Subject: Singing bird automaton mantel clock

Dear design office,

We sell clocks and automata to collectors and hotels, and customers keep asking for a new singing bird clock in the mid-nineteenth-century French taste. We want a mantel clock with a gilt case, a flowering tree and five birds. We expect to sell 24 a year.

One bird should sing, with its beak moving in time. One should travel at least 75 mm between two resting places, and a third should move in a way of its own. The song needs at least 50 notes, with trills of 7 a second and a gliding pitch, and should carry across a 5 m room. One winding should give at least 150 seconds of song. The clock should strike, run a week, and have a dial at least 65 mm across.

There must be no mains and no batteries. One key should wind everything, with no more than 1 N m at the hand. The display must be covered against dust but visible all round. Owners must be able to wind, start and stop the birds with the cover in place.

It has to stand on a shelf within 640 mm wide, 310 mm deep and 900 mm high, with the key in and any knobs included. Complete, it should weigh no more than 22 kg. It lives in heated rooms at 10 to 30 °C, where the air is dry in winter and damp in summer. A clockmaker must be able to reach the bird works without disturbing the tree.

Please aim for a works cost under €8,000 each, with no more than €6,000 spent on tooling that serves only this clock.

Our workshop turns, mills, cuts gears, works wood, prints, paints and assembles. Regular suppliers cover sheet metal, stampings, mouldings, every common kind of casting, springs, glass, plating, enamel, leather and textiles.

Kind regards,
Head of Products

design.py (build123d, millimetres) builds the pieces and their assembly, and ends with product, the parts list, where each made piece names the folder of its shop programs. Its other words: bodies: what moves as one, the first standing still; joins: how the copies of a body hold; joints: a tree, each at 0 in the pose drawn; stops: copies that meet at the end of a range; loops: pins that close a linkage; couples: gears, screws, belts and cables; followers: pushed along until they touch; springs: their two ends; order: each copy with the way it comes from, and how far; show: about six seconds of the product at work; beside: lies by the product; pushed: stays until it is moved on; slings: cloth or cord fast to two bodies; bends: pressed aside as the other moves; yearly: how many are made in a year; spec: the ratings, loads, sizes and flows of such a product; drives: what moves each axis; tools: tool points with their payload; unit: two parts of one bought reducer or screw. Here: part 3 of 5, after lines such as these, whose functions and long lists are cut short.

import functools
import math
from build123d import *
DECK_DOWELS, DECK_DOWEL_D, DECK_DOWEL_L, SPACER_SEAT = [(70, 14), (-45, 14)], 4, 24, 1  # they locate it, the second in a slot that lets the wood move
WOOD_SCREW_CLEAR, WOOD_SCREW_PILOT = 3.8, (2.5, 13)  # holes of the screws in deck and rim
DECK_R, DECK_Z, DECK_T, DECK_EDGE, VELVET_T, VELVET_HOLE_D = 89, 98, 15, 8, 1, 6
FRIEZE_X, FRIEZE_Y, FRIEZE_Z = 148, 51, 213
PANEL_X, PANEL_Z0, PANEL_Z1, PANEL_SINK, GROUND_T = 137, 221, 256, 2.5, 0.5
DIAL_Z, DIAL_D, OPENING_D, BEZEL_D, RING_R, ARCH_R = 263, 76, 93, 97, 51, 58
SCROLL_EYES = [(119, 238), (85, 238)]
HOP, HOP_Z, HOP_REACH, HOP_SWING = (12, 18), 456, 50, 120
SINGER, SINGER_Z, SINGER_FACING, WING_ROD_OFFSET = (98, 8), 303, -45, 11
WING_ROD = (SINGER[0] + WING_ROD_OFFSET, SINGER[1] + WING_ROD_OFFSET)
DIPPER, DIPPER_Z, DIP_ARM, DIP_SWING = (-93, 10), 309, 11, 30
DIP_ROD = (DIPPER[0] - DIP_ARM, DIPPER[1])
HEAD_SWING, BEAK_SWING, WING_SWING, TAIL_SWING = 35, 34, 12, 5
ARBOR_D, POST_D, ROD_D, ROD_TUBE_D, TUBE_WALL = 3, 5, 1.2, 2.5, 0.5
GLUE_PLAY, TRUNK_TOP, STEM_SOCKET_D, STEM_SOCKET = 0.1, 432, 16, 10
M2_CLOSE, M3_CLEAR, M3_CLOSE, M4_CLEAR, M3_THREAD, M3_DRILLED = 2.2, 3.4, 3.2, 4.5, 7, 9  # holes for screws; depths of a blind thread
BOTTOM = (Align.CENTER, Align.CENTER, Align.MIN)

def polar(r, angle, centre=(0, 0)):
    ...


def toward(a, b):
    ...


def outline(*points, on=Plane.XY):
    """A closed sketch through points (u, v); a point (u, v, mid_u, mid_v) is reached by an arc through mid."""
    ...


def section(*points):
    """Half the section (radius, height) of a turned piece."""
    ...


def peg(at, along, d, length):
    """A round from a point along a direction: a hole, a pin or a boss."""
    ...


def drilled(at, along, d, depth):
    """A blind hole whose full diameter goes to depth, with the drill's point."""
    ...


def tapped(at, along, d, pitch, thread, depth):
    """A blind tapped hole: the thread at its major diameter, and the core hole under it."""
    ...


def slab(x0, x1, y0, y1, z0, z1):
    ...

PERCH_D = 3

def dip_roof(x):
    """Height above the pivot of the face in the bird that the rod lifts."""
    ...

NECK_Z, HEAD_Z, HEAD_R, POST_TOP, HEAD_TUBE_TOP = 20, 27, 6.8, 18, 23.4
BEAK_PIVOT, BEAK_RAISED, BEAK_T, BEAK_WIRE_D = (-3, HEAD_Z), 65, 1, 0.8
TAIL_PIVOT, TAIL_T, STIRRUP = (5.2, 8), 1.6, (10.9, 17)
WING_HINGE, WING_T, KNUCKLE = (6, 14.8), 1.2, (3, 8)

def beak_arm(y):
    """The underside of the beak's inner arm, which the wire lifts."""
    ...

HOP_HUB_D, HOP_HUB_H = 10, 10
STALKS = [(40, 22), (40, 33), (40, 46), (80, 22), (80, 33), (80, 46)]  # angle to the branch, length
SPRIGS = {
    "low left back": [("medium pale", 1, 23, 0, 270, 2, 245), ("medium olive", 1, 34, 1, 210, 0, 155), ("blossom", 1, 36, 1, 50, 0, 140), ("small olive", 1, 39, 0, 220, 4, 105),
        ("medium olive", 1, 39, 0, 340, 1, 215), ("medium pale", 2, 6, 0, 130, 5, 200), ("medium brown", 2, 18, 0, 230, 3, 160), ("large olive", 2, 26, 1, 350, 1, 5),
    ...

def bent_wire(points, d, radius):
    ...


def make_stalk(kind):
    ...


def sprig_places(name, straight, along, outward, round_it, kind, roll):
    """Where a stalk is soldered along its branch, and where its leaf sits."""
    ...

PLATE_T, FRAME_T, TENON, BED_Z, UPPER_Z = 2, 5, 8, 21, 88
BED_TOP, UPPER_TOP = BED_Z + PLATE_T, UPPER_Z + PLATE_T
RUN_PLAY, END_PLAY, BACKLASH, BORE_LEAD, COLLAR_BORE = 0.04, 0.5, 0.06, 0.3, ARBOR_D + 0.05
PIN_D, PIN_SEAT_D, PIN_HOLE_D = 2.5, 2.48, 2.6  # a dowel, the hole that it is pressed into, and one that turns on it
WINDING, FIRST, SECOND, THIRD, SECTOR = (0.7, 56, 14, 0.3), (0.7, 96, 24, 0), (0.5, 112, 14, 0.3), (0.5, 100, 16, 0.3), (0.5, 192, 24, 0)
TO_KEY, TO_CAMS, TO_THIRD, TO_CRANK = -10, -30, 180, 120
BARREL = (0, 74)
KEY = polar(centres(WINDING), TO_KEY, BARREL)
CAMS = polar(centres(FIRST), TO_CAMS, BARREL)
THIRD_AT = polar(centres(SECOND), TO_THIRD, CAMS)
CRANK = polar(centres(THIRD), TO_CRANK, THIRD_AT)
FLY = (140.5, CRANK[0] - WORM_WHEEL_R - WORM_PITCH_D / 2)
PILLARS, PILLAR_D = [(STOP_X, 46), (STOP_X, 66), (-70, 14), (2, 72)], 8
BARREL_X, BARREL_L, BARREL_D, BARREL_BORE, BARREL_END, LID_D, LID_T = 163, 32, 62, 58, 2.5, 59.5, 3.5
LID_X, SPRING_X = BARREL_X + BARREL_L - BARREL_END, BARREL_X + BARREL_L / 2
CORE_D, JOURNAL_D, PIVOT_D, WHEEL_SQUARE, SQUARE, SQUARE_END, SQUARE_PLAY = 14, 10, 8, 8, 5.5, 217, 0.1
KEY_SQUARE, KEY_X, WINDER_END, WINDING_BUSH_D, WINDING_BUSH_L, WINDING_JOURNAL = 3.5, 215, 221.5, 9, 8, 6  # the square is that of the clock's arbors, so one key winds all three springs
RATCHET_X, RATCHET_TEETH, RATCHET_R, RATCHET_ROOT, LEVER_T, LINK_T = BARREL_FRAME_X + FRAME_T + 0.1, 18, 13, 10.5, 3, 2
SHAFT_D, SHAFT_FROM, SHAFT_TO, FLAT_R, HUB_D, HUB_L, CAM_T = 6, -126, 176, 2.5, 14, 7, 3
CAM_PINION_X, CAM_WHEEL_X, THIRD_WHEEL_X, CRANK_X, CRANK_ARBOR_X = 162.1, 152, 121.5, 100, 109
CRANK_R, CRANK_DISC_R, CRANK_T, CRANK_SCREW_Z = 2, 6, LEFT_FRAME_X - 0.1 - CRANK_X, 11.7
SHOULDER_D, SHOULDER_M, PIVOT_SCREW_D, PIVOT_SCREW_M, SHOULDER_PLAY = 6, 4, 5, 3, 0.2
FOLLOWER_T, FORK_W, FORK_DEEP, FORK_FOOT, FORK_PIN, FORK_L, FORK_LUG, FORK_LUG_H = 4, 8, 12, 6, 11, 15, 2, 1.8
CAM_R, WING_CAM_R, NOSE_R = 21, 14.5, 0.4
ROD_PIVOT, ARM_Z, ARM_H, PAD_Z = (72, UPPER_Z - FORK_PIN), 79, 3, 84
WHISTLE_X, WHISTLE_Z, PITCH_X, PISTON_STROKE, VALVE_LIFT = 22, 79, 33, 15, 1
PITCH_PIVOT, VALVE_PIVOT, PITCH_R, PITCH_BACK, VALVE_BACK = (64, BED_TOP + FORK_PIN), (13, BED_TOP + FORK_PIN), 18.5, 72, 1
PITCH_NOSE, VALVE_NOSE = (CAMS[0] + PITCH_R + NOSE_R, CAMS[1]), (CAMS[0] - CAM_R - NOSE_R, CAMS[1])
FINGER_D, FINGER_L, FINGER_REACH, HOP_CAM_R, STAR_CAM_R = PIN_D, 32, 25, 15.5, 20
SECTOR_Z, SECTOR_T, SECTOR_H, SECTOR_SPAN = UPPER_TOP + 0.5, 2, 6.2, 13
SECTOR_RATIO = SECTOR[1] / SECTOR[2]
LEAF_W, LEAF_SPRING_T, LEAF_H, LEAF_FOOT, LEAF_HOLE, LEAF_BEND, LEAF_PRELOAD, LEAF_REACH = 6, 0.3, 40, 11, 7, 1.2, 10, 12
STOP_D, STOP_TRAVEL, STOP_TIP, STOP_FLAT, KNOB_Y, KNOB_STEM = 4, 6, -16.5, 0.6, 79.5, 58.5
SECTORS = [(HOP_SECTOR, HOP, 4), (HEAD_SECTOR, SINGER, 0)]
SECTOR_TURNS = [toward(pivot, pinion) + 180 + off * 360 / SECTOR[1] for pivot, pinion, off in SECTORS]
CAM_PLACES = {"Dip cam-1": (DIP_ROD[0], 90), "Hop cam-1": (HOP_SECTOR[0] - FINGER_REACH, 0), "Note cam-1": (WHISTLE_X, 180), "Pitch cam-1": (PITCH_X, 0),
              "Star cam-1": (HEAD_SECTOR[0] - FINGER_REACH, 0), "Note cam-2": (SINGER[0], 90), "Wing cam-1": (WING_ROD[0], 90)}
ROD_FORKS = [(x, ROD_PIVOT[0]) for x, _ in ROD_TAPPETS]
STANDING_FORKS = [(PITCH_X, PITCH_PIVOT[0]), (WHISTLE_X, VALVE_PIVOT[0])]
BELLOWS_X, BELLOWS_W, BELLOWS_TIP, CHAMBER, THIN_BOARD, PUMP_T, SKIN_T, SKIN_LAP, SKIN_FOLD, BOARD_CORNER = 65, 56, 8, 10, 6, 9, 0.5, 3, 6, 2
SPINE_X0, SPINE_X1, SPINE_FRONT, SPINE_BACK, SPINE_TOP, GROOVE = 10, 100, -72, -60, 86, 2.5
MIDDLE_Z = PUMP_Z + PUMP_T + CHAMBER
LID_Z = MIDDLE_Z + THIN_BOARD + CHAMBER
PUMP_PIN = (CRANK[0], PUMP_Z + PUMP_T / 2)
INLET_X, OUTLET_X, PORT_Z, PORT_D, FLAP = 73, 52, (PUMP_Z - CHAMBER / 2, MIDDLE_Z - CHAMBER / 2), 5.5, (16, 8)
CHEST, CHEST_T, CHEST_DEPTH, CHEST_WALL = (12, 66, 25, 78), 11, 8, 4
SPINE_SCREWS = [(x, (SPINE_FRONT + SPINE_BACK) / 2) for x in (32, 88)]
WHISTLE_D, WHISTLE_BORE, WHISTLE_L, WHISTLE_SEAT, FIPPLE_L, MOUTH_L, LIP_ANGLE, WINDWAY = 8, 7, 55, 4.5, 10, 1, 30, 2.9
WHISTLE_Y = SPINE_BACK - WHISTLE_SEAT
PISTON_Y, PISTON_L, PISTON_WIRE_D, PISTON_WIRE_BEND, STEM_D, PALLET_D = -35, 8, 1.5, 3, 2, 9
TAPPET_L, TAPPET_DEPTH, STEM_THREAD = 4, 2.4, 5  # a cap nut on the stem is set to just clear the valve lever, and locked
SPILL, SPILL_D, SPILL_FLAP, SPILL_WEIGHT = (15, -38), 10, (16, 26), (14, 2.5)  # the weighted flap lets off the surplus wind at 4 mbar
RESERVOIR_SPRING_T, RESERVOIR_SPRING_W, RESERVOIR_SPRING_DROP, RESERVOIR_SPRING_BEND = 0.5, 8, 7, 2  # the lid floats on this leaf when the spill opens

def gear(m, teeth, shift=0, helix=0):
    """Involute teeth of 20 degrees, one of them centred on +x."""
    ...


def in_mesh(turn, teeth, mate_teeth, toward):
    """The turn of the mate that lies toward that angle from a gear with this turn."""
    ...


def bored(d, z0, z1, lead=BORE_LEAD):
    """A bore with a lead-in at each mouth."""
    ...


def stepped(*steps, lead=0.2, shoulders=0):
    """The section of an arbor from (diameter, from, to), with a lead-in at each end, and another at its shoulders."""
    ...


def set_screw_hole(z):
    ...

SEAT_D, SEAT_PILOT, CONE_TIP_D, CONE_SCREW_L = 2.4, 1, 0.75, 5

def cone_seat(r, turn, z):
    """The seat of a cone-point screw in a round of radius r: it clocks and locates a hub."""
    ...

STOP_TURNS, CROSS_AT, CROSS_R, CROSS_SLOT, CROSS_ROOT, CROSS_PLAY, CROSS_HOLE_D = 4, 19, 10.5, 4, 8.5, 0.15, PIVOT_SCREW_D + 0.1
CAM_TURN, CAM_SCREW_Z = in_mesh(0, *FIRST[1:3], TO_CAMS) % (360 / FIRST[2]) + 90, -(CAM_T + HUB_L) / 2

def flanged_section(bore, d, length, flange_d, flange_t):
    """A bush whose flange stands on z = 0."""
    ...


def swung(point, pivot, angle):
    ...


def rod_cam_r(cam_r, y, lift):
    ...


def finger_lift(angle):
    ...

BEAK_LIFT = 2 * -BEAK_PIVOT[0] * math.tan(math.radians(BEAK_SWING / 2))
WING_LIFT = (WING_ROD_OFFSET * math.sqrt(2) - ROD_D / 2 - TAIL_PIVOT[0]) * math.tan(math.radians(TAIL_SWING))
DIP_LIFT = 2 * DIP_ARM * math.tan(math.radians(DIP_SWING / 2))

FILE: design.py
PITCH_SWING = math.degrees(math.atan(PISTON_STROKE / 2 / (WHISTLE_Z - PITCH_PIVOT[1])))


# The cam shaft turns 30 degrees a second. Degrees to a note: a trill has eight a second, chirps five and calls three
TRILL, CHIRP, CALL, WING_BEAT = 3.6, 6, 10, 9
TOOTH_FLANK, TOOTH_LAND, TOOTH_HOLLOW, CAM_BLEND, NOTE_SWEEP = 35, 0.15, 0.52, 1.05, 0.012
# Phrases of the song: first angle, notes, degrees to a note, and the piston's place from 0 (high) to 1 (low) at each end
SONG = [(12, 3, CALL, 0.6, 0.85), (48, 12, TRILL, 1, 0.5), (100, 5, CHIRP, 0.35, 0.15), (138, 14, TRILL, 0, 0.5),
        (200, 2, CALL, 0.8, 0.85), (226, 6, CHIRP, 0.9, 0.5), (272, 12, TRILL, 0.3, 0.05), (324, 4, CHIRP, 0.25, 0.35)]
WING_BURSTS = [(20, 7), (130, 8), (250, 7)]


def beats(r, top, start, count, period):
    """Teeth that rise from radius r to top, or as far as their pitch allows."""
    flank = math.radians(TOOTH_FLANK)
    sunk = TOOTH_HOLLOW * (1 / math.cos(flank) - 1)
    rise = min(top - r + sunk, (r * math.radians(period) - TOOTH_LAND) / 2 * math.tan(flank))
    ramp = math.degrees(rise / math.tan(flank) / r)
    return [(start + period * k + a, r + up) for k in range(count) for a, up in ((0, -sunk * (k > 0)), (ramp, rise - sunk), (period - ramp, rise - sunk))] + [(start + period * count, r)]


def pitch_point(angle, level):
    nose = swung(PITCH_NOSE, PITCH_PIVOT, PITCH_SWING * (1 - 2 * level))
    return angle + toward(CAMS, nose), math.dist(nose, CAMS) - NOSE_R


def glide(start, count, period, first, last):
    """The pitch slides through a phrase, and dips in each chirp and call."""
    steps, dip = (1, 0) if period == TRILL else (2 * count, NOTE_SWEEP * period)
    return [pitch_point(start + count * period * k / steps, first + (last - first) * k / steps + dip * (k % 2)) for k in range(steps + 1)]


def dwells(low, high, *steps):
    return [(a, high if level else low) for a0, a1, level in steps for a in (a0, a1)]


# Cams: the radius at each angle. The follower stands at 0 degrees
SONG_WHEELS = {"note": [at for phrase in SONG for at in beats(CAM_R, rod_cam_r(CAM_R, SINGER[1], BEAK_LIFT), *phrase[:3])],
               "pitch": [(-5, PITCH_R), (5, PITCH_R)] + [at for phrase in SONG for at in glide(*phrase)],
               "wing": [at for burst in WING_BURSTS for at in beats(WING_CAM_R, rod_cam_r(WING_CAM_R, WING_ROD[1], WING_LIFT), *burst, WING_BEAT)]}
CAM_PROFILES = {
    **SONG_WHEELS,
    "dip": dwells(rod_cam_r(CAM_R, DIP_ROD[1], -DIP_LIFT), CAM_R, (-12, 12, 1), (38, 58, 0), (84, 100, 1), (126, 146, 0), (172, 196, 1), (222, 236, 0), (262, 280, 1), (306, 322, 0)),
    "hop": dwells(HOP_CAM_R, HOP_CAM_R + finger_lift(HOP_SWING / SECTOR_RATIO), (-34, 62, 0), (78, 158, 1), (182, 242, 0), (258, 302, 1)),
    "star": [(-6, STAR_CAM_R), (6, STAR_CAM_R)] + dwells(*(STAR_CAM_R + finger_lift(s * HEAD_SWING / SECTOR_RATIO) for s in (-1, 1)), *[(22 + 40 * k, 38 + 40 * k, k % 2) for k in range(8)])}


def cam_blank(d):
    low = -CAM_T / 2 - HUB_L
    return [(SHAFT_D / 2, low), (HUB_D / 2, low), (HUB_D / 2, -CAM_T / 2), (d / 2, -CAM_T / 2), (d / 2, CAM_T / 2), (SHAFT_D / 2, CAM_T / 2)]


def cam(name):
    points = CAM_PROFILES[name]
    before = [(points[-1][0] - 360, points[-1][1])] + points
    slopes = [(r - r0) / (a - a0) for (a0, r0), (a, r) in zip(before, points)]
    hollows = [polar(r, a) for (a, r), into, out in zip(points, slopes, slopes[1:] + slopes[:1]) if out > into]
    with BuildPart() as part:
        with BuildSketch() as profile:
            add(outline(*[(*polar(r, a), *polar((r + r0) / 2, (a + a0) / 2)) for (a0, r0), (a, r) in zip(before, points)]))
            if name in SONG_WHEELS:
                fillet([v for v in profile.vertices() if any(math.dist((v.X, v.Y), at) < 0.01 for at in hollows)], TOOTH_HOLLOW)
            else:
                fillet(profile.vertices(), CAM_BLEND)
        extrude(amount=CAM_T / 2, both=True)
        add(peg((0, 0, -CAM_T / 2), (0, 0, -1), HUB_D, HUB_L))
        add([bored(SHAFT_D, -CAM_T / 2 - HUB_L, CAM_T / 2), set_screw_hole(CAM_SCREW_Z)], mode=Mode.SUBTRACT)
    return part.part


def make_note_cam():
    return cam("note")


def make_pitch_cam():
    return cam("pitch")


def make_wing_cam():
    return cam("wing")


def make_dip_cam():
    return cam("dip")


def make_hop_cam():
    return cam("hop")


def make_star_cam():
    return cam("star")


SECTOR_ARBOR_SECTION = stepped((3 - RUN_PLAY, BED_Z, BED_TOP), (6, BED_TOP, UPPER_Z - END_PLAY), (4 - RUN_PLAY, UPPER_Z - END_PLAY, SECTOR_Z + SECTOR_H))
SECTOR_HUB_D, SECTOR_BORE, SECTOR_SCREW_Z = 11, 4, 3.8
SECTOR_SEATS = [((SECTOR_BORE - RUN_PLAY) / 2, turn, SECTOR_Z + SECTOR_SCREW_Z) for turn in SECTOR_TURNS]


def sector_arbor(seat):
    with BuildPart() as arbor:
        revolve(section(*SECTOR_ARBOR_SECTION))
        add([peg((-5, 0, CAMS[1]), (1, 0, 0), PIN_SEAT_D, 10), cone_seat(*seat)], mode=Mode.SUBTRACT)
    return arbor.part


def make_sector_arbor():
    return sector_arbor(SECTOR_SEATS[0])


def make_head_sector_arbor():
    return sector_arbor(SECTOR_SEATS[1])


def sector_blank():
    """Its teeth lie toward -x, and its set screw toward +x."""
    tip = SECTOR[0] * (SECTOR[1] + 2) / 2
    span = 360 / SECTOR[1] * SECTOR_SPAN / 2
    with BuildSketch() as blank:
        add(outline((0, -SECTOR_HUB_D / 2), (0, SECTOR_HUB_D / 2, SECTOR_HUB_D / 2, 0), polar(tip - 6, 180 - span), polar(tip, 180 - span), (*polar(tip, 180 + span), -tip, 0), polar(tip - 6, 180 + span)))
    return blank.sketch.face()


def make_sector():
    with BuildPart() as sector:
        with BuildSketch():
            add(sector_blank())
            add(gear(*SECTOR[:2]), mode=Mode.INTERSECT)
        extrude(amount=SECTOR_T)
        Cylinder(SECTOR_HUB_D / 2, SECTOR_H, align=BOTTOM)
        add([peg((0, 0, 0), (0, 0, 1), SECTOR_BORE, SECTOR_H), set_screw_hole(SECTOR_SCREW_Z)], mode=Mode.SUBTRACT)
    return sector.part


def angle_strip(t, radius, foot, height, width):
    """A strip bent square: its upright's outer face is y = 0, and its foot runs to +y on z = 0."""
    r = radius + t
    with BuildPart() as strip:
        extrude(outline((foot, 0), (foot, t), (r, t), (t, r, *polar(radius, 225, (r, r))), (t, height), (0, height), (0, r), (r, 0, *polar(r, 225, (r, r))), on=Plane.YZ), width / 2, both=True)
    return strip.part


def make_leaf_spring():
    with BuildPart() as spring:
        add(angle_strip(LEAF_SPRING_T, LEAF_BEND, LEAF_FOOT, LEAF_H, LEAF_W))
        add(peg((0, LEAF_HOLE, 0), (0, 0, 1), M2_CLOSE, 1), mode=Mode.SUBTRACT)
    return spring.part


# Rods and tubes: diameter, wall, lower end, upper end. Each upright arbor runs in the upper plate and in a bush at the top of its tube, and is clear of the tube between them
TUBE_FOOT, HOP_TUBE_TOP, TUBE_FLANGE, ARBOR_LEAD = UPPER_TOP + 6.5, HOP_Z - HOP_HUB_H / 2 - 0.5, 1, 0.5
TUBE_BUSH_SECTION = flanged_section(ARBOR_D + 0.05, POST_D - 2 * TUBE_WALL - 0.05, 3, POST_D, TUBE_FLANGE)
BEAK_WIRE_TOP = SINGER_Z + HEAD_Z + beak_arm(BEAK_WIRE_D / 2 - BEAK_PIVOT[0])
LENGTHS = {"hop arbor": (ARBOR_D, 0, UPPER_Z - ARBOR_LEAD, HOP_Z + HOP_HUB_H / 2), "hop tube": (POST_D, TUBE_WALL, TUBE_FOOT, HOP_TUBE_TOP - TUBE_FLANGE),
           "head tube": (ARBOR_D, 1, UPPER_Z - ARBOR_LEAD, SINGER_Z + HEAD_TUBE_TOP), "singer post": (POST_D, TUBE_WALL, TUBE_FOOT, SINGER_Z + POST_TOP - TUBE_FLANGE),
           "beak wire": (BEAK_WIRE_D, 0, PAD_Z, BEAK_WIRE_TOP), "wing rod": (ROD_D, 0, PAD_Z, SINGER_Z + TAIL_PIVOT[1] - TAIL_T / 2),
           "dip rod": (ROD_D, 0, PAD_Z, DIPPER_Z + dip_roof(ROD_D / 2 - DIP_ARM)), "wing tube": (ROD_TUBE_D, TUBE_WALL, DECK_Z, SINGER_Z + 5.5), "dip tube": (ROD_TUBE_D, TUBE_WALL, DECK_Z, DIPPER_Z - 17),
           "valve stem": (STEM_D, 0, SPINE_FRONT - 4, VALVE_BACK - TAPPET_L + TAPPET_DEPTH - 0.5), "valve guide": (3.1, TUBE_WALL, SPINE_BACK - 3.5, VALVE_BACK - 8),
           "spine plug": (3, 0, WHISTLE_Z + WHISTLE_BORE / 2, SPINE_TOP), "pendulum rod": (2, 0, 0, 122)}


def make_length(name):
    d, wall, z0, z1 = LENGTHS[name]
    with BuildPart() as length:
        with BuildSketch(Plane.XY.offset(z0)):
            Circle(d / 2)
            if wall:
                Circle(d / 2 - wall, mode=Mode.SUBTRACT)
        extrude(amount=z1 - z0)
    return length.part


def arbor_section(name):
    d, wall, z0, z1 = LENGTHS[name]
    bore = d / 2 - wall if wall else 0
    return [(bore, z0), *stepped((d, z0, z1), lead=ARBOR_LEAD)[1:-1], (bore, z1)]


def make_hop_arbor():
    return revolved(arbor_section("hop arbor"))


def make_head_tube():
    return revolved(arbor_section("head tube"))


def make_tube_bush():
    return bush(TUBE_BUSH_SECTION)


def ring_section(bore, d, height):
    return [(bore / 2, 0), (d / 2, 0), (d / 2, height), (bore / 2, height)]


def make_hop_hub():
    with BuildPart() as ring:
        revolve(section(*ring_section(COLLAR_BORE, HOP_HUB_D, HOP_HUB_H)))
        add([bored(COLLAR_BORE, 0, HOP_HUB_H), set_screw_hole(HOP_HUB_H / 2)], mode=Mode.SUBTRACT)
    return ring.part


HOP_ARM_SECTION, HOP_ARM_THREAD = stepped((PERCH_D, 0, HOP_REACH + 4), lead=0.35), 6


def make_hop_arm():
    with BuildPart() as arm:
        revolve(section(*HOP_ARM_SECTION))
    return arm.part


STOP_NECK, STOP_STUD = (2.3, 1), 5.5
STOP_ROD_SECTION = stepped((STOP_D, STOP_TIP, KNOB_Y), (STOP_NECK[0], KNOB_Y, KNOB_Y + STOP_NECK[1]), (3, KNOB_Y + STOP_NECK[1], KNOB_Y + STOP_STUD), lead=0.4)
STOP_NOTCH = (PILLARS[1][1] - PIN_D / 2, PILLARS[1][1] + PIN_D / 2 + STOP_TRAVEL)
KNOB_SECTION = [(0, -KNOB_STEM), (3.5, -KNOB_STEM), (3.5, 0), (6.5, 3), (6.5, 5), (4, 7.5, *polar(2.5, 45, (4, 5))), (0, 7.5)]


def make_stop_rod():
    """A pin in the rear pillar lies in its notch: it ends the travel, and holds the rod while the knob is screwed on from outside."""
    with BuildPart() as rod:
        revolve(section(*STOP_ROD_SECTION))
        add(slab(STOP_FLAT, 5, -5, 5, *STOP_NOTCH), mode=Mode.SUBTRACT)
    return rod.part


def make_stop_knob():
    with BuildPart() as knob:
        revolve(section(*KNOB_SECTION))
        add(tapped((0, 0, -KNOB_STEM), (0, 0, 1), 3, 0.5, M3_THREAD, M3_DRILLED), mode=Mode.SUBTRACT)
    return knob.part


KEY_D, KEY_L, KEY_SOCKET, KEY_BORE, KEY_BORE_L, BOW_T, BOW_SLOT = 6.5, 66, 8.5, KEY_SQUARE + SQUARE_PLAY, 11, 3, 6
KEY_SECTION = [(KEY_BORE / 2, 0), (KEY_D / 2, 0), (KEY_D / 2, KEY_L), (0, KEY_L), (0, KEY_BORE_L + 0.3 * KEY_BORE), (KEY_BORE / 2, KEY_BORE_L)]


def make_key_shank():
    with BuildPart() as shank:
        revolve(section(*KEY_SECTION))
        Box(KEY_BORE, KEY_BORE, KEY_SOCKET, align=BOTTOM, mode=Mode.SUBTRACT)
        add(slab(-BOW_T / 2 - 0.05, BOW_T / 2 + 0.05, -5, 5, KEY_L - BOW_SLOT, KEY_L), mode=Mode.SUBTRACT)
    return shank.part


def make_key_bow():
    """x runs out along the shank from the bottom of its slot."""
    with BuildPart() as bow:
        extrude(outline((0, KEY_D / 2), (0, -KEY_D / 2), (3.5, -KEY_D / 2), (15, -15, 4.8, -11.5), (15, 15, 32, 0), (3.5, KEY_D / 2, 4.8, 11.5)), BOW_T / 2, both=True)
        extrude(outline((9.5, 0), (6.2, -4), (15, -12.5, 7.2, -10.2), (29.2, -2.6, 24.8, -9.8), (26.5, 0), (29.2, 2.6), (15, 12.5, 24.8, 9.8), (6.2, 4, 7.2, 10.2)), BOW_T, both=True, mode=Mode.SUBTRACT)
    return bow.part


def board_face(grow, start, r=BOARD_CORNER):
    """A bellows board from y = start to its tip, grown or shrunk all round."""
    half, tip = BELLOWS_W / 2 + grow, BELLOWS_TIP + grow
    return outline((-half, start), (half, start), (half, tip - r), (half - r, tip, *polar(r, 45, (half - r, tip - r))), (r - half, tip), (-half, tip - r, *polar(r, 135, (r - half, tip - r))))


def make_fixed_board():
    with BuildPart() as board:
        extrude(board_face(0, SPINE_BACK - GROOVE), THIN_BOARD)
    return board.part


def make_reservoir_lid():
    with BuildPart() as board:
        extrude(board_face(0, SPINE_BACK + 1), THIN_BOARD)
        add(peg((*SPILL, 0), (0, 0, 1), SPILL_D, THIN_BOARD), mode=Mode.SUBTRACT)
    return board.part


PUMP_PIN_L = 24
PUMP_PIN_DEPTH = PUMP_PIN_L - (CRANK_X - BELLOWS_X - BELLOWS_W / 2)


def make_pump_board():
    with BuildPart() as board:
        extrude(board_face(0, SPINE_BACK + 1), PUMP_T)
        add(drilled((BELLOWS_W / 2, PUMP_PIN[0], PUMP_T / 2), (-1, 0, 0), PIN_D + GLUE_PLAY, PUMP_PIN_DEPTH), mode=Mode.SUBTRACT)
    return board.part


SKIN_LEVELS = [(-SKIN_LAP, 0), (0.6, 0), (CHAMBER / 2 - 1, -SKIN_FOLD), (CHAMBER / 2 + 1, -SKIN_FOLD), (CHAMBER - 0.6, 0), (CHAMBER + SKIN_LAP, 0)]  # height, and how far it is folded in
SKIN_FLANGE = 6


def skin_block(levels, start, r=BOARD_CORNER):
    return Solid.make_loft([board_face(grow, start, r).outer_wire().translate((0, 0, z)) for z, grow in levels], ruled=True)


def make_bellows_skin():
    """Both ends are turned out and glued flat on the spine. It is laid on with its chamber wide open, so that the stroke only slackens it."""
    mitre, half = SKIN_T * math.tan(math.atan(SKIN_FOLD / (CHAMBER / 2 - 1.6)) / 2), BELLOWS_W / 2 + SKIN_FLANGE
    with BuildPart() as skin:
        add(skin_block([(z + math.copysign(mitre, CHAMBER / 2 - z) * (0 < z < CHAMBER), grow + SKIN_T) for z, grow in SKIN_LEVELS], SPINE_BACK, BOARD_CORNER + SKIN_T))
        add(slab(-half, half, SPINE_BACK, SPINE_BACK + SKIN_T, -SKIN_LAP, CHAMBER + SKIN_LAP))
        add(skin_block(SKIN_LEVELS, SPINE_BACK - 1), mode=Mode.SUBTRACT)
    return skin.part


HINGE_FOOT, HINGE_H, PATCH_FOOT, PATCH_H, PATCH_W = 9, 3.5, 12, 5, PUMP_T - 2 * SKIN_LAP


def make_leather_hinge():
    """As wide as the board, it also closes the gap at the spine; a patch closes each of its ends."""
    return angle_strip(SKIN_T, SKIN_T, HINGE_FOOT, HINGE_H, BELLOWS_W)


def make_corner_patch():
    return angle_strip(SKIN_T, SKIN_T, PATCH_FOOT, PATCH_H, PATCH_W)


def make_flap(size):
    """Glued at one end only."""
    with BuildPart() as flap:
        with BuildSketch():
            RectangleRounded(*size, 1.5)
        extrude(amount=SKIN_T)
    return flap.part


AIRWAY_Y = SPINE_FRONT + 5
SPINE_PORTS = [(x, z) for x in (INLET_X, OUTLET_X) for z in PORT_Z] + [(OUTLET_X, LID_Z - CHAMBER / 2)]
# Flat-bottomed bores, and pilots for the screws: mouth, direction, diameter, depth
SPINE_BORES = ([((x, SPINE_BACK, z), (0, -1, 0), PORT_D, 13) for x, z in SPINE_PORTS]
               + [((WHISTLE_X, SPINE_BACK, z), (0, -1, 0), d, depth) for z, d, depth in ((WHISTLE_Z, WHISTLE_D + 0.1, WHISTLE_SEAT), (WHISTLE_Z, WHISTLE_BORE, 9), (CAMS[1], 3.2, 6))]
               + [((WHISTLE_X, SPINE_FRONT, CAMS[1]), (0, 1, 0), 5, 8), ((WHISTLE_X, AIRWAY_Y, SPINE_TOP), (0, 0, -1), 3.05, SPINE_TOP - CAMS[1])])
SPINE_PILOTS = [((x, y, BED_TOP), (0, 0, 1), 2.1, 15) for x, y in SPINE_SCREWS] + [((BELLOWS_X, SPINE_SCREWS[0][1], SPINE_TOP), (0, 0, -1), 2.1, 16)]

def make_spine():
    """Carries the boards, and has all the airways in it."""
    with BuildPart() as spine:
        add(slab(SPINE_X0, SPINE_X1, SPINE_FRONT, SPINE_BACK, BED_TOP, SPINE_TOP))
        with BuildSketch(Plane.XZ.offset(-SPINE_BACK)):
            with Locations([(BELLOWS_X, z + THIN_BOARD / 2) for z in (BED_TOP, MIDDLE_Z)]):
                SlotOverall(BELLOWS_W + THIN_BOARD, THIN_BOARD)
            with Locations((BELLOWS_X, BED_TOP)):
                Rectangle(BELLOWS_W + THIN_BOARD, THIN_BOARD)
        extrude(amount=GROOVE, mode=Mode.SUBTRACT)
        add([peg(*row) for row in SPINE_BORES] + [drilled(*row) for row in SPINE_PILOTS], mode=Mode.SUBTRACT)
    return spine.part


def make_valve_chest():
    x0, x1, z0, z1 = CHEST
    with BuildPart() as chest:
        with Locations(((x0 + x1) / 2, (z0 + z1) / 2)):
            Box(x1 - x0, z1 - z0, CHEST_T, align=BOTTOM)
        with BuildSketch():
            with Locations(((x0 + x1) / 2, (z0 + z1) / 2)):
                RectangleRounded(x1 - x0 - 2 * CHEST_WALL, z1 - z0 - 2 * CHEST_WALL, 3.5)
        extrude(amount=CHEST_DEPTH, mode=Mode.SUBTRACT)
    return chest.part


PALLET_SECTION = [(STEM_D / 2 + 0.025, 0), (PALLET_D / 2, 0), (PALLET_D / 2, 1.5), (2, 1.5), (2, 3.5), (STEM_D / 2 + 0.025, 3.5)]
VALVE_SPRING_D, VALVE_SPRING_WIRE, VALVE_SPRING_L = 5, 0.3, CHEST_DEPTH - SKIN_T - 1.5
FIPPLE_SECTION = stepped((WHISTLE_BORE - 0.05, 0, FIPPLE_L), lead=BORE_LEAD)
CAP_SECTION = [(0.9, -2), (WHISTLE_BORE / 2 - 0.025 - BORE_LEAD, -2), (WHISTLE_BORE / 2 - 0.025, BORE_LEAD - 2), (WHISTLE_BORE / 2 - 0.025, 0), (WHISTLE_D / 2, 0), (WHISTLE_D / 2, 1.5), (0.9, 1.5)]
PISTON_SECTION = ring_section(PISTON_WIRE_D + 0.05, WHISTLE_BORE - 0.08, PISTON_L)
PISTON_SPRING_D, PISTON_SPRING_WIRE, PISTON_SPRING_L = 4.2, 0.25, WHISTLE_Y + WHISTLE_L - 2 - PISTON_Y - PISTON_L
SPILL_WEIGHT_SECTION = stepped((SPILL_WEIGHT[0], 0, SPILL_WEIGHT[1]))
SPACER_SECTION = ring_section(WOOD_SCREW_CLEAR, PILLAR_D, DECK_Z + SPACER_SEAT - UPPER_TOP)
PISTON_WIRE = [(0, PISTON_Y, 0), (0, PITCH_PIVOT[0], 0), (PITCH_X - WHISTLE_X + FOLLOWER_T / 2 + 1, PITCH_PIVOT[0], 0)]


def revolved(points):
    with BuildPart() as piece:
        revolve(section(*points))
    return piece.part


def bush(points):
    """A turned ring whose bore has a lead-in at each mouth."""
    with BuildPart() as ring:
        revolve(section(*points))
        add(bored(2 * points[0][0], points[0][1], points[-1][1]), mode=Mode.SUBTRACT)
    return ring.part


def make_valve_pallet():
    return bush(PALLET_SECTION)


def make_valve_pad():
    return revolved(ring_section(STEM_D + 0.1, PALLET_D, SKIN_T))


def make_valve_spring():
    return revolved(ring_section(VALVE_SPRING_D - 2 * VALVE_SPRING_WIRE, VALVE_SPRING_D, VALVE_SPRING_L))


def make_whistle_tube():
    """Its mouth is a notch, bevelled to a sharp lip that splits the jet."""
    lip = (WINDWAY, FIPPLE_L + MOUTH_L)
    with BuildPart() as tube:
        revolve(section(*ring_section(WHISTLE_BORE, WHISTLE_D, WHISTLE_L)))
        extrude(section((WINDWAY, FIPPLE_L), lip, polar(WHISTLE_D / 2, 90 - LIP_ANGLE, lip), (WHISTLE_D, FIPPLE_L)), WHISTLE_D, both=True, mode=Mode.SUBTRACT)
    return tube.part


def make_whistle_plug():
    with BuildPart() as plug:
        revolve(section(*FIPPLE_SECTION))
        add(slab(WINDWAY, 5, -5, 5, 0, FIPPLE_L), mode=Mode.SUBTRACT)
    return plug.part


def make_whistle_cap():
    return revolved(CAP_SECTION)


def make_piston():
    return bush(PISTON_SECTION)


def make_piston_spring():
    return revolved(ring_section(PISTON_SPRING_D - 2 * PISTON_SPRING_WIRE, PISTON_SPRING_D, PISTON_SPRING_L))


def make_spill_weight():
    return revolved(SPILL_WEIGHT_SECTION)


def make_deck_spacer():
    return bush(SPACER_SECTION)


def make_piston_wire():
    return bent_wire(PISTON_WIRE, PISTON_WIRE_D, PISTON_WIRE_BEND)


RESERVOIR_SPRING_FLAT, RESERVOIR_SPRING_HOLE, RESERVOIR_PRELOAD = 13, 6, 2


def reservoir_spring_reach():
    """Length of the straight that runs down from the bend to the lid."""
    a = math.radians(RESERVOIR_SPRING_DROP)
    return (SPINE_TOP - LID_Z - THIN_BOARD - RESERVOIR_SPRING_BEND * (1 - math.cos(a))) / math.sin(a)


def make_reservoir_spring():
    t, r, drop = RESERVOIR_SPRING_T, RESERVOIR_SPRING_BEND, RESERVOIR_SPRING_DROP
    centre = (RESERVOIR_SPRING_FLAT, -r)
    under, over = polar(r, 90 - drop, centre), polar(r + t, 90 - drop, centre)
    with BuildPart() as spring:
        extrude(outline((0, 0), (centre[0], 0), (*under, *polar(r, 90 - drop / 2, centre)), polar(reservoir_spring_reach(), -drop, under), polar(reservoir_spring_reach(), -drop, over), over,
                        (centre[0], t, *polar(r + t, 90 - drop / 2, centre)), (0, t), on=Plane.YZ), RESERVOIR_SPRING_W / 2, both=True)
        add(peg((0, RESERVOIR_SPRING_HOLE, 0), (0, 0, 1), M3_CLOSE, 1), mode=Mode.SUBTRACT)
    return spring.part


# ---------------------------------------------------------------- clock
# Its pieces are drawn about the dial's centre, with z toward the viewer from the face of the frieze

MOVEMENT_D, DIAL_PLATE_D, DIAL_BACK, DIAL_T, BACK_PLATE = 90, 87, 0.2, 0.8, -37
WINDERS, WINDER_D, DIAL_FEET = [(-16.5, -12), (16.5, -12)], 7, [(0, 40.5), (0, -40.5)]
MINUTE_ANGLE, HOUR_ANGLE, HAND_T, HOUR_HAND_Z, MINUTE_HAND_Z = 140, -86, 0.5, 2.4, 3.9
COLLET_BORE, COLLET_D, COLLET_SEAT_D, COLLET_L, COLLET_SLIT = 4.94, 6.5, 5.8, 5, 1
BEZEL_SCREWS, BEZEL_SCREW_Z = (90, 210, 330), -1.4
PALLETS, PENDULUM_Z, PENDULUM_L, BOB_L = 34, -46, 115, 24
SUSPENSION_L, SUSPENSION_W, SUSPENSION_T, CRUTCH_L = 6, 2.5, 0.1, 28  # the movement's own suspension spring and crutch
CHOP_T, CHOP_W, CHOP_H, CHOP_GRIP, HANG_DROP, HANG_PIN_D = 2, 3, 5, 2.5, 6.5, 1.2
HANGER_W, HANGER_L, HANGER_SLOT, HANGER_FLOOR, HANGER_MOUTH, HANGER_LIFT, HANGER_SOCKET, RATING_THREAD = 5, 11, CHOP_T + 0.1, 5, 1.5, 2.5, (2.1, 4), 20  # the pendulum's hook
DOOR_R, DOOR_T, DOOR_PLAY, DOOR_LEDGE, REAR_FACE, EAR_R, EAR_W, EAR_Z, EAR_T = 39, 1.5, 0.3, 1.5, 2.5, 21, 10, -4, 2.5
BUTT_L, BUTT_W, BUTT_T, BUTT_KNUCKLE, BUTT_PIN, DOOR_SWING = 20, 15, 0.7, 2.7, 1.3, 167
BUTTON_ANGLE, BUTTON_R, BUTTON_L, BUTTON_T, WAVE_WASHER = 210, 43.5, 7, 1.5, (5.2, 7.9, 0.7)
BEAD_R, BEAD_TOP, BEADS, BEAD_NICK = 42, 6, 72, (1, 0.8)
STRAP_T, STRAP_W, STRAP_X, STRAP_FRONT, STRAP_REAR, CLINCH_HOLE_D = 1.5, 10, 34, 41, 26, 4.2
STRAP_L, STRAP_ENDS = 2 * FRIEZE_Y + BACK_PLATE + EAR_Z - 0.5, (21, 44.5)  # it stops short of the rear bezel, so that the screws draw both bezels tight on the case
SPIGOT_R = OPENING_D / 2 - 0.3
BEZEL_SECTION = [(DIAL_PLATE_D / 2 + 0.05, -6), (SPIGOT_R - 0.4, -6), (SPIGOT_R, -5.5), (SPIGOT_R, 0), (BEZEL_D / 2, 0), (BEZEL_D / 2, 2), (46.5, 4, *polar(2, 45, (46.5, 2))), (43.5, 4), (43.5, 4.5), (40.5, 4.5, BEAD_R, BEAD_TOP),
                 (DIAL_D / 2, 2), (DIAL_D / 2, DIAL_BACK + DIAL_T), (DIAL_PLATE_D / 2 + 0.05, DIAL_BACK + DIAL_T)]
REAR_BEZEL_SECTION = [(EAR_R, EAR_Z), (SPIGOT_R - 0.4, EAR_Z), (SPIGOT_R, EAR_Z + 0.5), (SPIGOT_R, 0), (BEZEL_D / 2, 0), (BEZEL_D / 2, REAR_FACE - 0.5), (BEZEL_D / 2 - 0.5, REAR_FACE), (DOOR_R + DOOR_PLAY, REAR_FACE),
                      (DOOR_R + DOOR_PLAY, REAR_FACE - DOOR_T), (DOOR_R - DOOR_LEDGE, REAR_FACE - DOOR_T), (DOOR_R - DOOR_LEDGE, EAR_Z + EAR_T), (EAR_R, EAR_Z + EAR_T)]
DOOR_HOLES = [(polar(r, a), d) for r, d, step, first in ((0, 10, 360, 0), (15, 8, 60, 30), (STRAP_REAR, 8, 30, 0)) for a in range(first, 360, step)]  # the straps' screws pass through two of them
COLLET_SECTION = [(COLLET_BORE / 2, -COLLET_L), (COLLET_D / 2, -COLLET_L), (COLLET_D / 2, 0), (COLLET_SEAT_D / 2, 0), (COLLET_SEAT_D / 2, HAND_T), (COLLET_BORE / 2, HAND_T)]
BOB_SECTION = [(1.1, 0), (6, 0), (7, 1), (7, BOB_L - 1), (6, BOB_L), (1.1, BOB_L)]


def make_bezel():
    with BuildPart() as bezel:
        revolve(section(*BEZEL_SECTION))
        add([peg((*polar(DIAL_PLATE_D / 2 - 1, a), BEZEL_SCREW_Z), (*polar(1, a), 0), 2, 5) for a in BEZEL_SCREWS], mode=Mode.SUBTRACT)
        with BuildSketch(Plane.XY.offset(BEAD_TOP)):  # nicks part the inner moulding into beads
            with PolarLocations(BEAD_R, BEADS):
                Rectangle(4, BEAD_NICK[0])
        extrude(amount=-BEAD_NICK[1], mode=Mode.SUBTRACT)
    return bezel.part


def dial_strokes():
    """Engraved lines: a tick for each minute, and a bar of three strokes for each hour."""
    strokes = [(polar(34, a), polar(36.5, a)) for a in range(0, 360, 6)]
    for a in range(0, 360, 30):
        strokes += [(polar(side, a + 90, polar(24, a)), polar(side, a + 90, polar(32.5, a))) for side in (-0.8, 0, 0.8)]
    return strokes


def dial_face():
    with BuildSketch() as face:
        Circle(DIAL_PLATE_D / 2 - 0.1)
        for places, d in (([(0, 0)], COLLET_D + 0.5), (WINDERS, WINDER_D), (DIAL_FEET, 1.7)):
            with Locations(places):
                Circle(d / 2, mode=Mode.SUBTRACT)
    return face.sketch.face()


def make_dial():
    with BuildPart() as dial:
        extrude(dial_face(), DIAL_T)
        with BuildSketch(Plane.XY.offset(DIAL_T)):
            for a, b in dial_strokes():
                with Locations(((a[0] + b[0]) / 2, (a[1] + b[1]) / 2)):
                    Rectangle(math.dist(a, b), 0.3, rotation=math.degrees(math.atan2(b[1] - a[1], b[0] - a[0])))
        extrude(amount=-0.3, mode=Mode.SUBTRACT)
    return dial.part


def hand(length, moon_at, moon_r, hole):
    with BuildPart() as part:
        with BuildSketch():
            Circle(4)
            add(outline((0, -0.8), (length, -0.3), (length, 0.3), (0, 0.8)))
            with Locations((moon_at, 0)):
                Circle(moon_r)
                Circle(moon_r - 0.9, mode=Mode.SUBTRACT)
            add(hole, mode=Mode.SUBTRACT)
        extrude(amount=HAND_T)
    return part.part


def make_minute_hand():
    return hand(35, 27, 1.6, Face.make_rect(2.1, 2.1))


def make_hour_hand():
    """Its boss is slit in line with the collet, so that the two spring open together."""
    with BuildSketch() as hole:
        Circle(COLLET_SEAT_D / 2 + 0.05)
        Rectangle(COLLET_D, COLLET_SLIT, align=(Align.MAX, Align.CENTER))
    return hand(26, 18, 2.2, hole.sketch)


def make_hour_collet():
    """Slit, it grips the hour pipe by its own spring, so that the hand can be set. The hand lies on z = 0."""
    with BuildPart() as collet:
        revolve(section(*COLLET_SECTION))
        with Locations((0, 0, -COLLET_L)):
            Cone(COLLET_BORE / 2 + BORE_LEAD, COLLET_BORE / 2, BORE_LEAD, align=BOTTOM, mode=Mode.SUBTRACT)
        add(slab(0, COLLET_D, -COLLET_SLIT / 2, COLLET_SLIT / 2, -COLLET_L, HAND_T), mode=Mode.SUBTRACT)
    return collet.part


def make_strap():
    t, r = STRAP_T, 2 * STRAP_T
    front, rear = (STRAP_X + r, -r), (STRAP_X + t - r, r - STRAP_L)
    with BuildPart() as strap:
        extrude(outline((STRAP_ENDS[1], 0), (front[0], 0), (STRAP_X, -r, *polar(r, 135, front)), (STRAP_X, rear[1]), (rear[0], t - STRAP_L, *polar(t, -45, rear)), (STRAP_ENDS[0], t - STRAP_L), (STRAP_ENDS[0], -STRAP_L),
                        (rear[0], -STRAP_L), (STRAP_X + t, rear[1], *polar(r, -45, rear)), (STRAP_X + t, -r), (front[0], -t, *polar(t, 135, front)), (STRAP_ENDS[1], -t), on=Plane.XZ), STRAP_W / 2, both=True)
        add([peg((STRAP_FRONT, 0, -t), (0, 0, 1), M2_CLOSE, t), peg((STRAP_REAR, 0, -STRAP_L), (0, 0, 1), CLINCH_HOLE_D, t)], mode=Mode.SUBTRACT)
    return strap.part


def rear_opening():
    with BuildSketch() as opening:
        Circle(DOOR_R - DOOR_LEDGE)
        Rectangle(2 * DOOR_R, EAR_W, mode=Mode.SUBTRACT)
        fillet(opening.vertices(), 3.5)
        Circle(EAR_R)
    return opening.sketch.face()


def make_rear_bezel():
    """The straps are screwed to its two ears, so that the movement stays fast when the door is open."""
    with BuildPart() as bezel:
        revolve(section(*REAR_BEZEL_SECTION))
        extrude(rear_opening(), -EAR_Z, dir=(0, 0, -1), mode=Mode.SUBTRACT)
        add([peg((s * STRAP_REAR, 0, EAR_Z), (0, 0, 1), M3_CLEAR, EAR_T) for s in (-1, 1)], mode=Mode.SUBTRACT)
        add(peg((*polar(BUTTON_R, BUTTON_ANGLE), EAR_Z), (0, 0, 1), PIVOT_SCREW_M, REAR_FACE - EAR_Z), mode=Mode.SUBTRACT)
    return bezel.part


def make_rear_door():
    with BuildPart() as door:
        Cylinder(DOOR_R, DOOR_T, align=BOTTOM)
        add([peg((*at, 0), (0, 0, 1), d, DOOR_T) for at, d in DOOR_HOLES], mode=Mode.SUBTRACT)
    return door.part


def make_turn_button():
    with BuildPart() as button:
        extrude(outline((0, 4.5), (0, -4.5, 4.5, 0), (-BUTTON_L, -2.5), (-BUTTON_L, 2.5, -BUTTON_L - 2.5, 0)), BUTTON_T)
        Cylinder(PIVOT_SCREW_D / 2 + 0.1, BUTTON_T, align=BOTTOM, mode=Mode.SUBTRACT)
    return button.part


HANGER_WAY = [(0, (HANG_PIN_D - HANGER_MOUTH) / 2), (0, -HANGER_LIFT), (-HANGER_W, -HANGER_LIFT)]  # the pin's way out of the hook, as (y, z)


def make_pendulum_hook():
    """It straddles the suspension's lower chop, and hangs on both ends of its pin, whose axis is x."""
    with BuildPart() as hook:
        add(slab(-HANGER_W / 2, HANGER_W / 2, -HANGER_W / 2, HANGER_W / 2, -HANGER_L, HANGER_W / 2))
        add([slab(-HANGER_SLOT / 2, HANGER_SLOT / 2, -5, 5, -HANGER_FLOOR, 5), drilled((0, 0, -HANGER_L), (0, 0, 1), *HANGER_SOCKET)], mode=Mode.SUBTRACT)
        with BuildSketch(Plane.YZ):
            for a, b in zip(HANGER_WAY, HANGER_WAY[1:]):
                SlotCenterPoint(((a[0] + b[0]) / 2, (a[1] + b[1]) / 2), b, HANGER_MOUTH)
        extrude(amount=HANGER_W, both=True, mode=Mode.SUBTRACT)
    return hook.part


def make_pendulum_bob():
    return revolved(BOB_SECTION)


CLOCK_WHEELS = [((26, 12), 36, -14), ((15, 25), 28, -18), ((0, 20), 20, -22), ((-26, 12), 36, -14), ((-16, 26), 26, -18)]  # place, teeth, level


def make_clock_movement():
    """Bought: dial plate, two plates on pillars, going and striking barrels, both trains, count wheel, hammer, bell and back cock."""
    front, back, z = -12, BACK_PLATE + 2, (0, 0, 1)
    with BuildPart() as movement:
        add([peg((0, 0, z0), z, d, t) for z0, d, t in ((DIAL_BACK - 3.2, DIAL_PLATE_D, 3.2), (front, MOVEMENT_D, 2), (BACK_PLATE, MOVEMENT_D, 2))])
        add([peg((*polar(40, a), BACK_PLATE), z, 5, DIAL_BACK - BACK_PLATE) for a in (40, 140, 245, 295)] + [peg((*at, 0), z, 1.5, DIAL_BACK + DIAL_T - 0.1) for at in DIAL_FEET])
        add([peg((*at, z0), z, d, length) for at in WINDERS for z0, d, length in ((back + 2, 28, 17), (BACK_PLATE, 5, 30))])
        add([peg((*at, BACK_PLATE), z, 2.5, front - BACK_PLATE) for at, _, _ in CLOCK_WHEELS])
        add([peg((-20, -14, BACK_PLATE - 2), z, 24, 2), peg((14, -6, -65), z, 4, 28), peg((-29, 14, -56), z, 2, 19), peg((-29, 14, -56), (0.4, -1, 0), 1.6, 16), peg((-25.5, -1, -56), (1, 0, 0), 6, 6)])
        add(Pos(14, -6) * Solid.revolve(section((0, -65), (19, -53, 13, -62.5), (17.6, -53), (0, -63.6, 12.2, -61.3)), 360, Axis.Z))
        cock = (PALLETS + SUSPENSION_L / 2, PALLETS + SUSPENSION_L / 2 + CHOP_H)
        add([slab(-12, 12, *cock, BACK_PLATE - 2, BACK_PLATE), slab(-4, 4, *cock, PENDULUM_Z - 3, BACK_PLATE)])
        add(slab(-CHOP_T / 2, CHOP_T / 2, *cock, PENDULUM_Z - CHOP_W / 2, PENDULUM_Z + CHOP_W / 2), mode=Mode.SUBTRACT)
        add([peg((0, 0, BACK_PLATE), z, 2.55, 40), peg((0, 0, front + 2), z, COLLET_D + 0.4, 15), peg((0, PALLETS, BACK_PLATE), z, 2.05, front + 2 - BACK_PLATE)], mode=Mode.SUBTRACT)
        add([peg((s * STRAP_FRONT, 0, BACK_PLATE), z, 2, 2) for s in (-1, 1)] + [peg((*polar(DIAL_PLATE_D / 2 - 2, a), BEZEL_SCREW_Z), (*polar(1, a), 0), 2.05, 3) for a in BEZEL_SCREWS], mode=Mode.SUBTRACT)
        add([peg((*at, -6), z, WINDER_D, 7) for at in WINDERS], mode=Mode.SUBTRACT)
        add([slab(x - 1.75, x + 1.75, y - 1.75, y + 1.75, -8, 0) for x, y in WINDERS])
        wheels = [(at, 49, back + 2) for at in WINDERS] + CLOCK_WHEELS
        add([Solid.extrude(outline(*[polar(0.3 * teeth + 0.6 * (-1) ** k, 180 * k / teeth, at) for k in range(2 * teeth)], on=Plane.XY.offset(level)), (0, 0, 1.2)) for at, teeth, level in wheels])
    return movement.part


def make_centre_arbor():
    with BuildPart() as arbor:
        revolve(section(*stepped((2.5, BACK_PLATE, BACK_PLATE + 2.1), (3.6, BACK_PLATE + 2.1, -12.1), (2.5, -12.1, MINUTE_HAND_Z), (2, MINUTE_HAND_Z, MINUTE_HAND_Z + 2.8))))
        with Locations((0, 0, MINUTE_HAND_Z - 0.5)):
            Box(2.05, 2.05, 0.95, align=BOTTOM)
    return arbor.part


def make_hour_wheel():
    with BuildPart() as wheel_and_pipe:
        extrude(gear(0.5, 36).translate((0, 0, -9.9)), 1)
        add([peg((0, 0, -9.9), (0, 0, 1), 5, HOUR_HAND_Z + HAND_T + 10.2), peg((0, 0, -9), (0, 0, 1), 8, 5.9)])
        add(peg((0, 0, -10), (0, 0, 1), 2.56, 15), mode=Mode.SUBTRACT)
    return wheel_and_pipe.part


def make_pallet_arbor():
    """With its anchor, and the crutch, which is friction-tight on it so that the beat can be set."""
    arm = BACK_PLATE - 4
    with BuildPart() as arbor:
        revolve(section(*stepped((4.5, arm - 0.5, arm + 2.5), (2, arm + 2.5, BACK_PLATE + 2.1), (3, BACK_PLATE + 2.1, -12.1), (2, -12.1, -10))))
        extrude(outline((-6, -7.2), (-5, -7.2), (5, -7.2, 0, -2.2), (6, -7.2), (-6, -7.2, 0, 2.2)).translate((0, 0, -22)), 1)
        add([slab(-1, 1, -CRUTCH_L, 0, arm, arm + 1), slab(-2.5, 2.5, -CRUTCH_L - 1, -CRUTCH_L, PENDULUM_Z - 2.5, arm + 1)])
        add(slab(-1.05, 1.05, -CRUTCH_L - 1, -CRUTCH_L, PENDULUM_Z - 3, PENDULUM_Z + 3), mode=Mode.SUBTRACT)
    return arbor.part


def make_suspension_spring():
    """The leaf and its upper chop. The origin is the middle of the leaf, on the pallets' axis."""
    with BuildPart() as spring:
        with Locations((0, -CHOP_GRIP / 2)):
            Box(SUSPENSION_T, SUSPENSION_L + CHOP_GRIP, SUSPENSION_W)
        with Locations((0, (SUSPENSION_L + CHOP_H) / 2)):
            Box(CHOP_T, CHOP_H, CHOP_W)
    return spring.part


def make_suspension_chop():
    with BuildPart() as chop:
        with Locations((0, -(SUSPENSION_L + CHOP_H) / 2)):
            Box(CHOP_T, CHOP_H, CHOP_W)
        add(peg((-3, -HANG_DROP, 0), (1, 0, 0), HANG_PIN_D, 6))
        add(make_suspension_spring(), mode=Mode.SUBTRACT)
    return chop.part


# ---------------------------------------------------------------- standard parts

def pan_screw(d, length, head_d=5.6, head_h=2.4, point=0.36):
    with BuildPart() as screw:
        revolve(section((0, -length), (0.3 if point > 1 else d / 2 - point, -length), (d / 2, point - length), (d / 2, 0), (head_d / 2, 0), (head_d / 2, 0.45 * head_h), (0.29 * head_d, head_h), (0, head_h)))
        add([slab(-a, a, -b, b, head_h / 2, head_h) for a, b in ((head_d / 4, d / 10), (d / 10, head_d / 4))], mode=Mode.SUBTRACT)
    return screw.part


def countersunk_screw(d, length, head_d, point):
    with BuildPart() as screw:
        revolve(section((0, -length), (0.1 if point > 1 else d / 2 - point, -length), (d / 2, point - length), (d / 2, (d - head_d) / 2), (head_d / 2, 0), (0, 0)))
        add(slab(-0.4 * head_d, 0.4 * head_d, -0.3, 0.3, -0.5, 0), mode=Mode.SUBTRACT)
    return screw.part


def set_screw(d, length, tip_d=None):
    """With a flat point, or a cone that ends at tip_d."""
    tip = (tip_d or 0.76 * d) / 2
    with BuildPart() as screw:
        revolve(section((0, -length), (tip, -length), (d / 2, d / 2 - tip - length), (d / 2, 0), (0, 0)))
        with BuildSketch():
            RegularPolygon(d / 4, 6, major_radius=False)
        extrude(amount=-0.39 * length, mode=Mode.SUBTRACT)
    return screw.part


def threaded_rod(d, length):
    return revolved([(0, -length), (0.38 * d, -length), (d / 2, 0.12 * d - length), (d / 2, 0), (0, 0)])


def dowel(d, length):
    return revolved(stepped((d, 0, length), lead=d / 10))


def nut(d, flats, height):
    with BuildPart() as hexagon:
        with BuildSketch():
            RegularPolygon(flats / 2, 6, major_radius=False)
            Circle(d / 2, mode=Mode.SUBTRACT)
        extrude(amount=height)
    return hexagon.part


def cap_nut(d, flats, height, depth):
    r = flats / 2 - 0.1
    with BuildPart() as cap:
        add(nut(d, flats, 0.4 * height))
        revolve(section((d / 2, 0.4 * height), (r, 0.4 * height), (r, height - r), (0, height, *polar(r, 45, (0, height - r))), (0, depth), (d / 2, depth)))
    return cap.part


def clinch_nut():
    return revolved([(1.5, -0.9), (CLINCH_HOLE_D / 2, -0.9), (CLINCH_HOLE_D / 2, 0), (3.15, 0), (3.15, 1.5), (1.5, 1.5)])


def spring_pin(d, length):
    with BuildPart() as pin:
        Cylinder(d / 2, length)
        chamfer(pin.edges().filter_by(GeomType.CIRCLE), 0.45, 0.2)
        Cylinder(0.3 * d, length, mode=Mode.SUBTRACT)
        add(slab(-0.12, 0.12, -d, 0, -length, length), mode=Mode.SUBTRACT)
    return pin.part


def e_clip(groove, d, t):
    with BuildPart() as clip:
        with BuildSketch():
            Circle(d / 2)
            Circle(groove / 2, mode=Mode.SUBTRACT)
            Rectangle(d, 0.82 * groove, align=(Align.MIN, Align.CENTER), mode=Mode.SUBTRACT)
        extrude(amount=t)
    return clip.part


def butt_leaf(side):
    """A leaf of the door's hinge, open flat on z = 0 with its pin along y. The fixed leaf, at -x, has the outer knuckles and the pin."""
    r, pitch = BUTT_KNUCKLE / 2, BUTT_L / 3
    with BuildPart() as leaf:
        add(slab(*sorted((side * (r + 0.2), side * BUTT_W / 2)), -BUTT_L / 2, BUTT_L / 2, 0, BUTT_T))
        for y, wide in [(0, pitch - 0.15)] if side > 0 else [(-pitch, pitch), (pitch, pitch)]:
            add([slab(*sorted((0, side * (r + 0.2))), y - wide / 2, y + wide / 2, 0, BUTT_T), peg((0, y - wide / 2, r), (0, 1, 0), BUTT_KNUCKLE, wide)])
        with Locations([(side * 4.6, y, BUTT_T) for y in (-6, 6)]):
            CounterSinkHole(1.15, 1.85, counter_sink_angle=90)
        add(peg((0, -BUTT_L / 2, r), (0, 1, 0), BUTT_PIN + 0.06 * (side > 0), BUTT_L), mode=Mode.SUBTRACT if side > 0 else Mode.ADD)
    return leaf.part


# ---------------------------------------------------------------- places

def on_x(x, at=(0, 0), turn=0):
    """A piece of the movement, with its z along the product's x."""
    return Plane.YZ.offset(x).location * Pos(*at) * Rot(0, 0, turn)


def on_y(x, y, z):
    """A piece with its z along the product's y, and its x upward."""
    return Plane(origin=(x, y, z), x_dir=(0, 0, 1), z_dir=(0, 1, 0)).location


def facing(x, y, z):
    """A flat piece with its z toward the viewer."""
    return Pos(x, y, z) * Rot(90, 0, 0)


def from_below(at, z):
    return Pos(*at, z) * Rot(180, 0, 0)


def in_hub(place, z, tip, length=4):
    """A set screw whose tip is at this radius."""
    return place * Pos(tip + length, 0, z) * Rot(0, 90, 0)


def in_seat(place, z, bore):
    """A cone point screw, home in the seat of its arbor."""
    return in_hub(place, z, (bore - RUN_PLAY - SEAT_D + CONE_TIP_D) / 2, CONE_SCREW_L)


def point(place, *at):
    return [round(v, 3) for v in (place * Pos(*at)).position]


def way(place, *along):
    return [round(a - b, 5) for a, b in zip((place * Pos(*along)).position, place.position)]


HALF_TURN = Rot(0, 0, 180)
DOME_ASIDE = Pos(-435, 0, 0) * Rot(0, 0, 90)
CLOCK = facing(0, -FRIEZE_Y, DIAL_Z)
AT_SINGER = Pos(*SINGER, SINGER_Z) * Rot(0, 0, SINGER_FACING)
AT_BARREL = on_x(0, BARREL)
WINDING_TURN = in_mesh(0, *WINDING[1:3], TO_KEY) - 2 * 360 / WINDING[2]
AT_KEY = on_x(KEY_X, KEY, WINDING_TURN - 90)
AT_CROSS = on_x(LID_X + LID_T, BARREL) * Pos(-CROSS_AT, 0)
THIRD_TURN = in_mesh(CAM_TURN, *SECOND[1:3], TO_THIRD)
CRANK_TURN = in_mesh(90, *THIRD[1:3], TO_CRANK)
AT_CAM_PINION, AT_CAM_WHEEL = on_x(CAM_PINION_X, CAMS, CAM_TURN), on_x(CAM_WHEEL_X, CAMS, CAM_TURN)
AT_THIRD_WHEEL, AT_WORM_WHEEL, AT_CRANK = on_x(THIRD_WHEEL_X, THIRD_AT, 90), on_x(FLY[0] - 1, CRANK, 90), on_x(CRANK_X, CRANK, 180)
CRANK_PIN = polar(CRANK_R, 0, CRANK)
AT_CAMS = {name: on_x(x, CAMS, turn) for name, (x, turn) in CAM_PLACES.items()}
AT_SECTORS = [Pos(*pivot, SECTOR_Z) * Rot(0, 0, turn) for (pivot, _, _), turn in zip(SECTORS, SECTOR_TURNS)]
AT_PINIONS = [Pos(*pinion, UPPER_TOP + 0.5) * Rot(0, 0, toward(pinion, pivot) + 180 / SECTOR[2]) for pivot, pinion, _ in SECTORS]
AT_FORKS = [Pos(*at, BED_TOP) for at in STANDING_FORKS] + [from_below(at, UPPER_Z) for at in ROD_FORKS]
LINK_X = CRANK_X - (LINK_T + SHOULDER_PLAY) / 2
AT_SPILL = Pos(BELLOWS_X + SPILL[0], SPILL[1], LID_Z + THIN_BOARD)
AT_STRAPS = [CLOCK * turn * Pos(0, 0, BACK_PLATE) for turn in (Location(), HALF_TURN)]
AT_REAR = HALF_TURN * CLOCK
AT_BUTT = AT_REAR * Pos(DOOR_R + DOOR_PLAY / 2, 0, REAR_FACE) * HALF_TURN
AT_BUTTON = AT_REAR * Rot(0, 0, BUTTON_ANGLE) * Pos(BUTTON_R, 0, REAR_FACE)
AT_SUSPENSION = CLOCK * Pos(0, PALLETS, PENDULUM_Z)
AT_PENDULUM = AT_SUSPENSION * Rot(-90, 0, 0)
AT_WINGS = [AT_SINGER * Pos(s * WING_HINGE[0], 0, WING_HINGE[1]) for s in (1, -1)]
PANEL_BACK = -FRIEZE_Y + PANEL_SINK
STUDS = [(s * x, z) for s in (1, -1) for x, z in SCROLL_EYES]
SPRIG_ROWS = [(branch, *row) for branch, rows in SPRIGS.items() for row in rows]
LEAF_FINISH = {"olive": "#77702a paint", "pale": "#c2ad62 paint", "brown": "#7d4c26 paint", "blossom": "#f1e4cc paint"}


def branch_name(name):
    return f"Branch {name}"


def stalk_name(kind):
    return f"Stalk {STALKS[kind][0]} x {STALKS[kind][1]}"


def leaf_name(kind):
    return "Blossom" if kind == "blossom" else f"Leaf {kind}"


def stalks(kind):
    stalk = make_stalk(kind)
    return [sprig_places(row[0], *row[2:])[0] * stalk for row in SPRIG_ROWS if row[6] == kind]
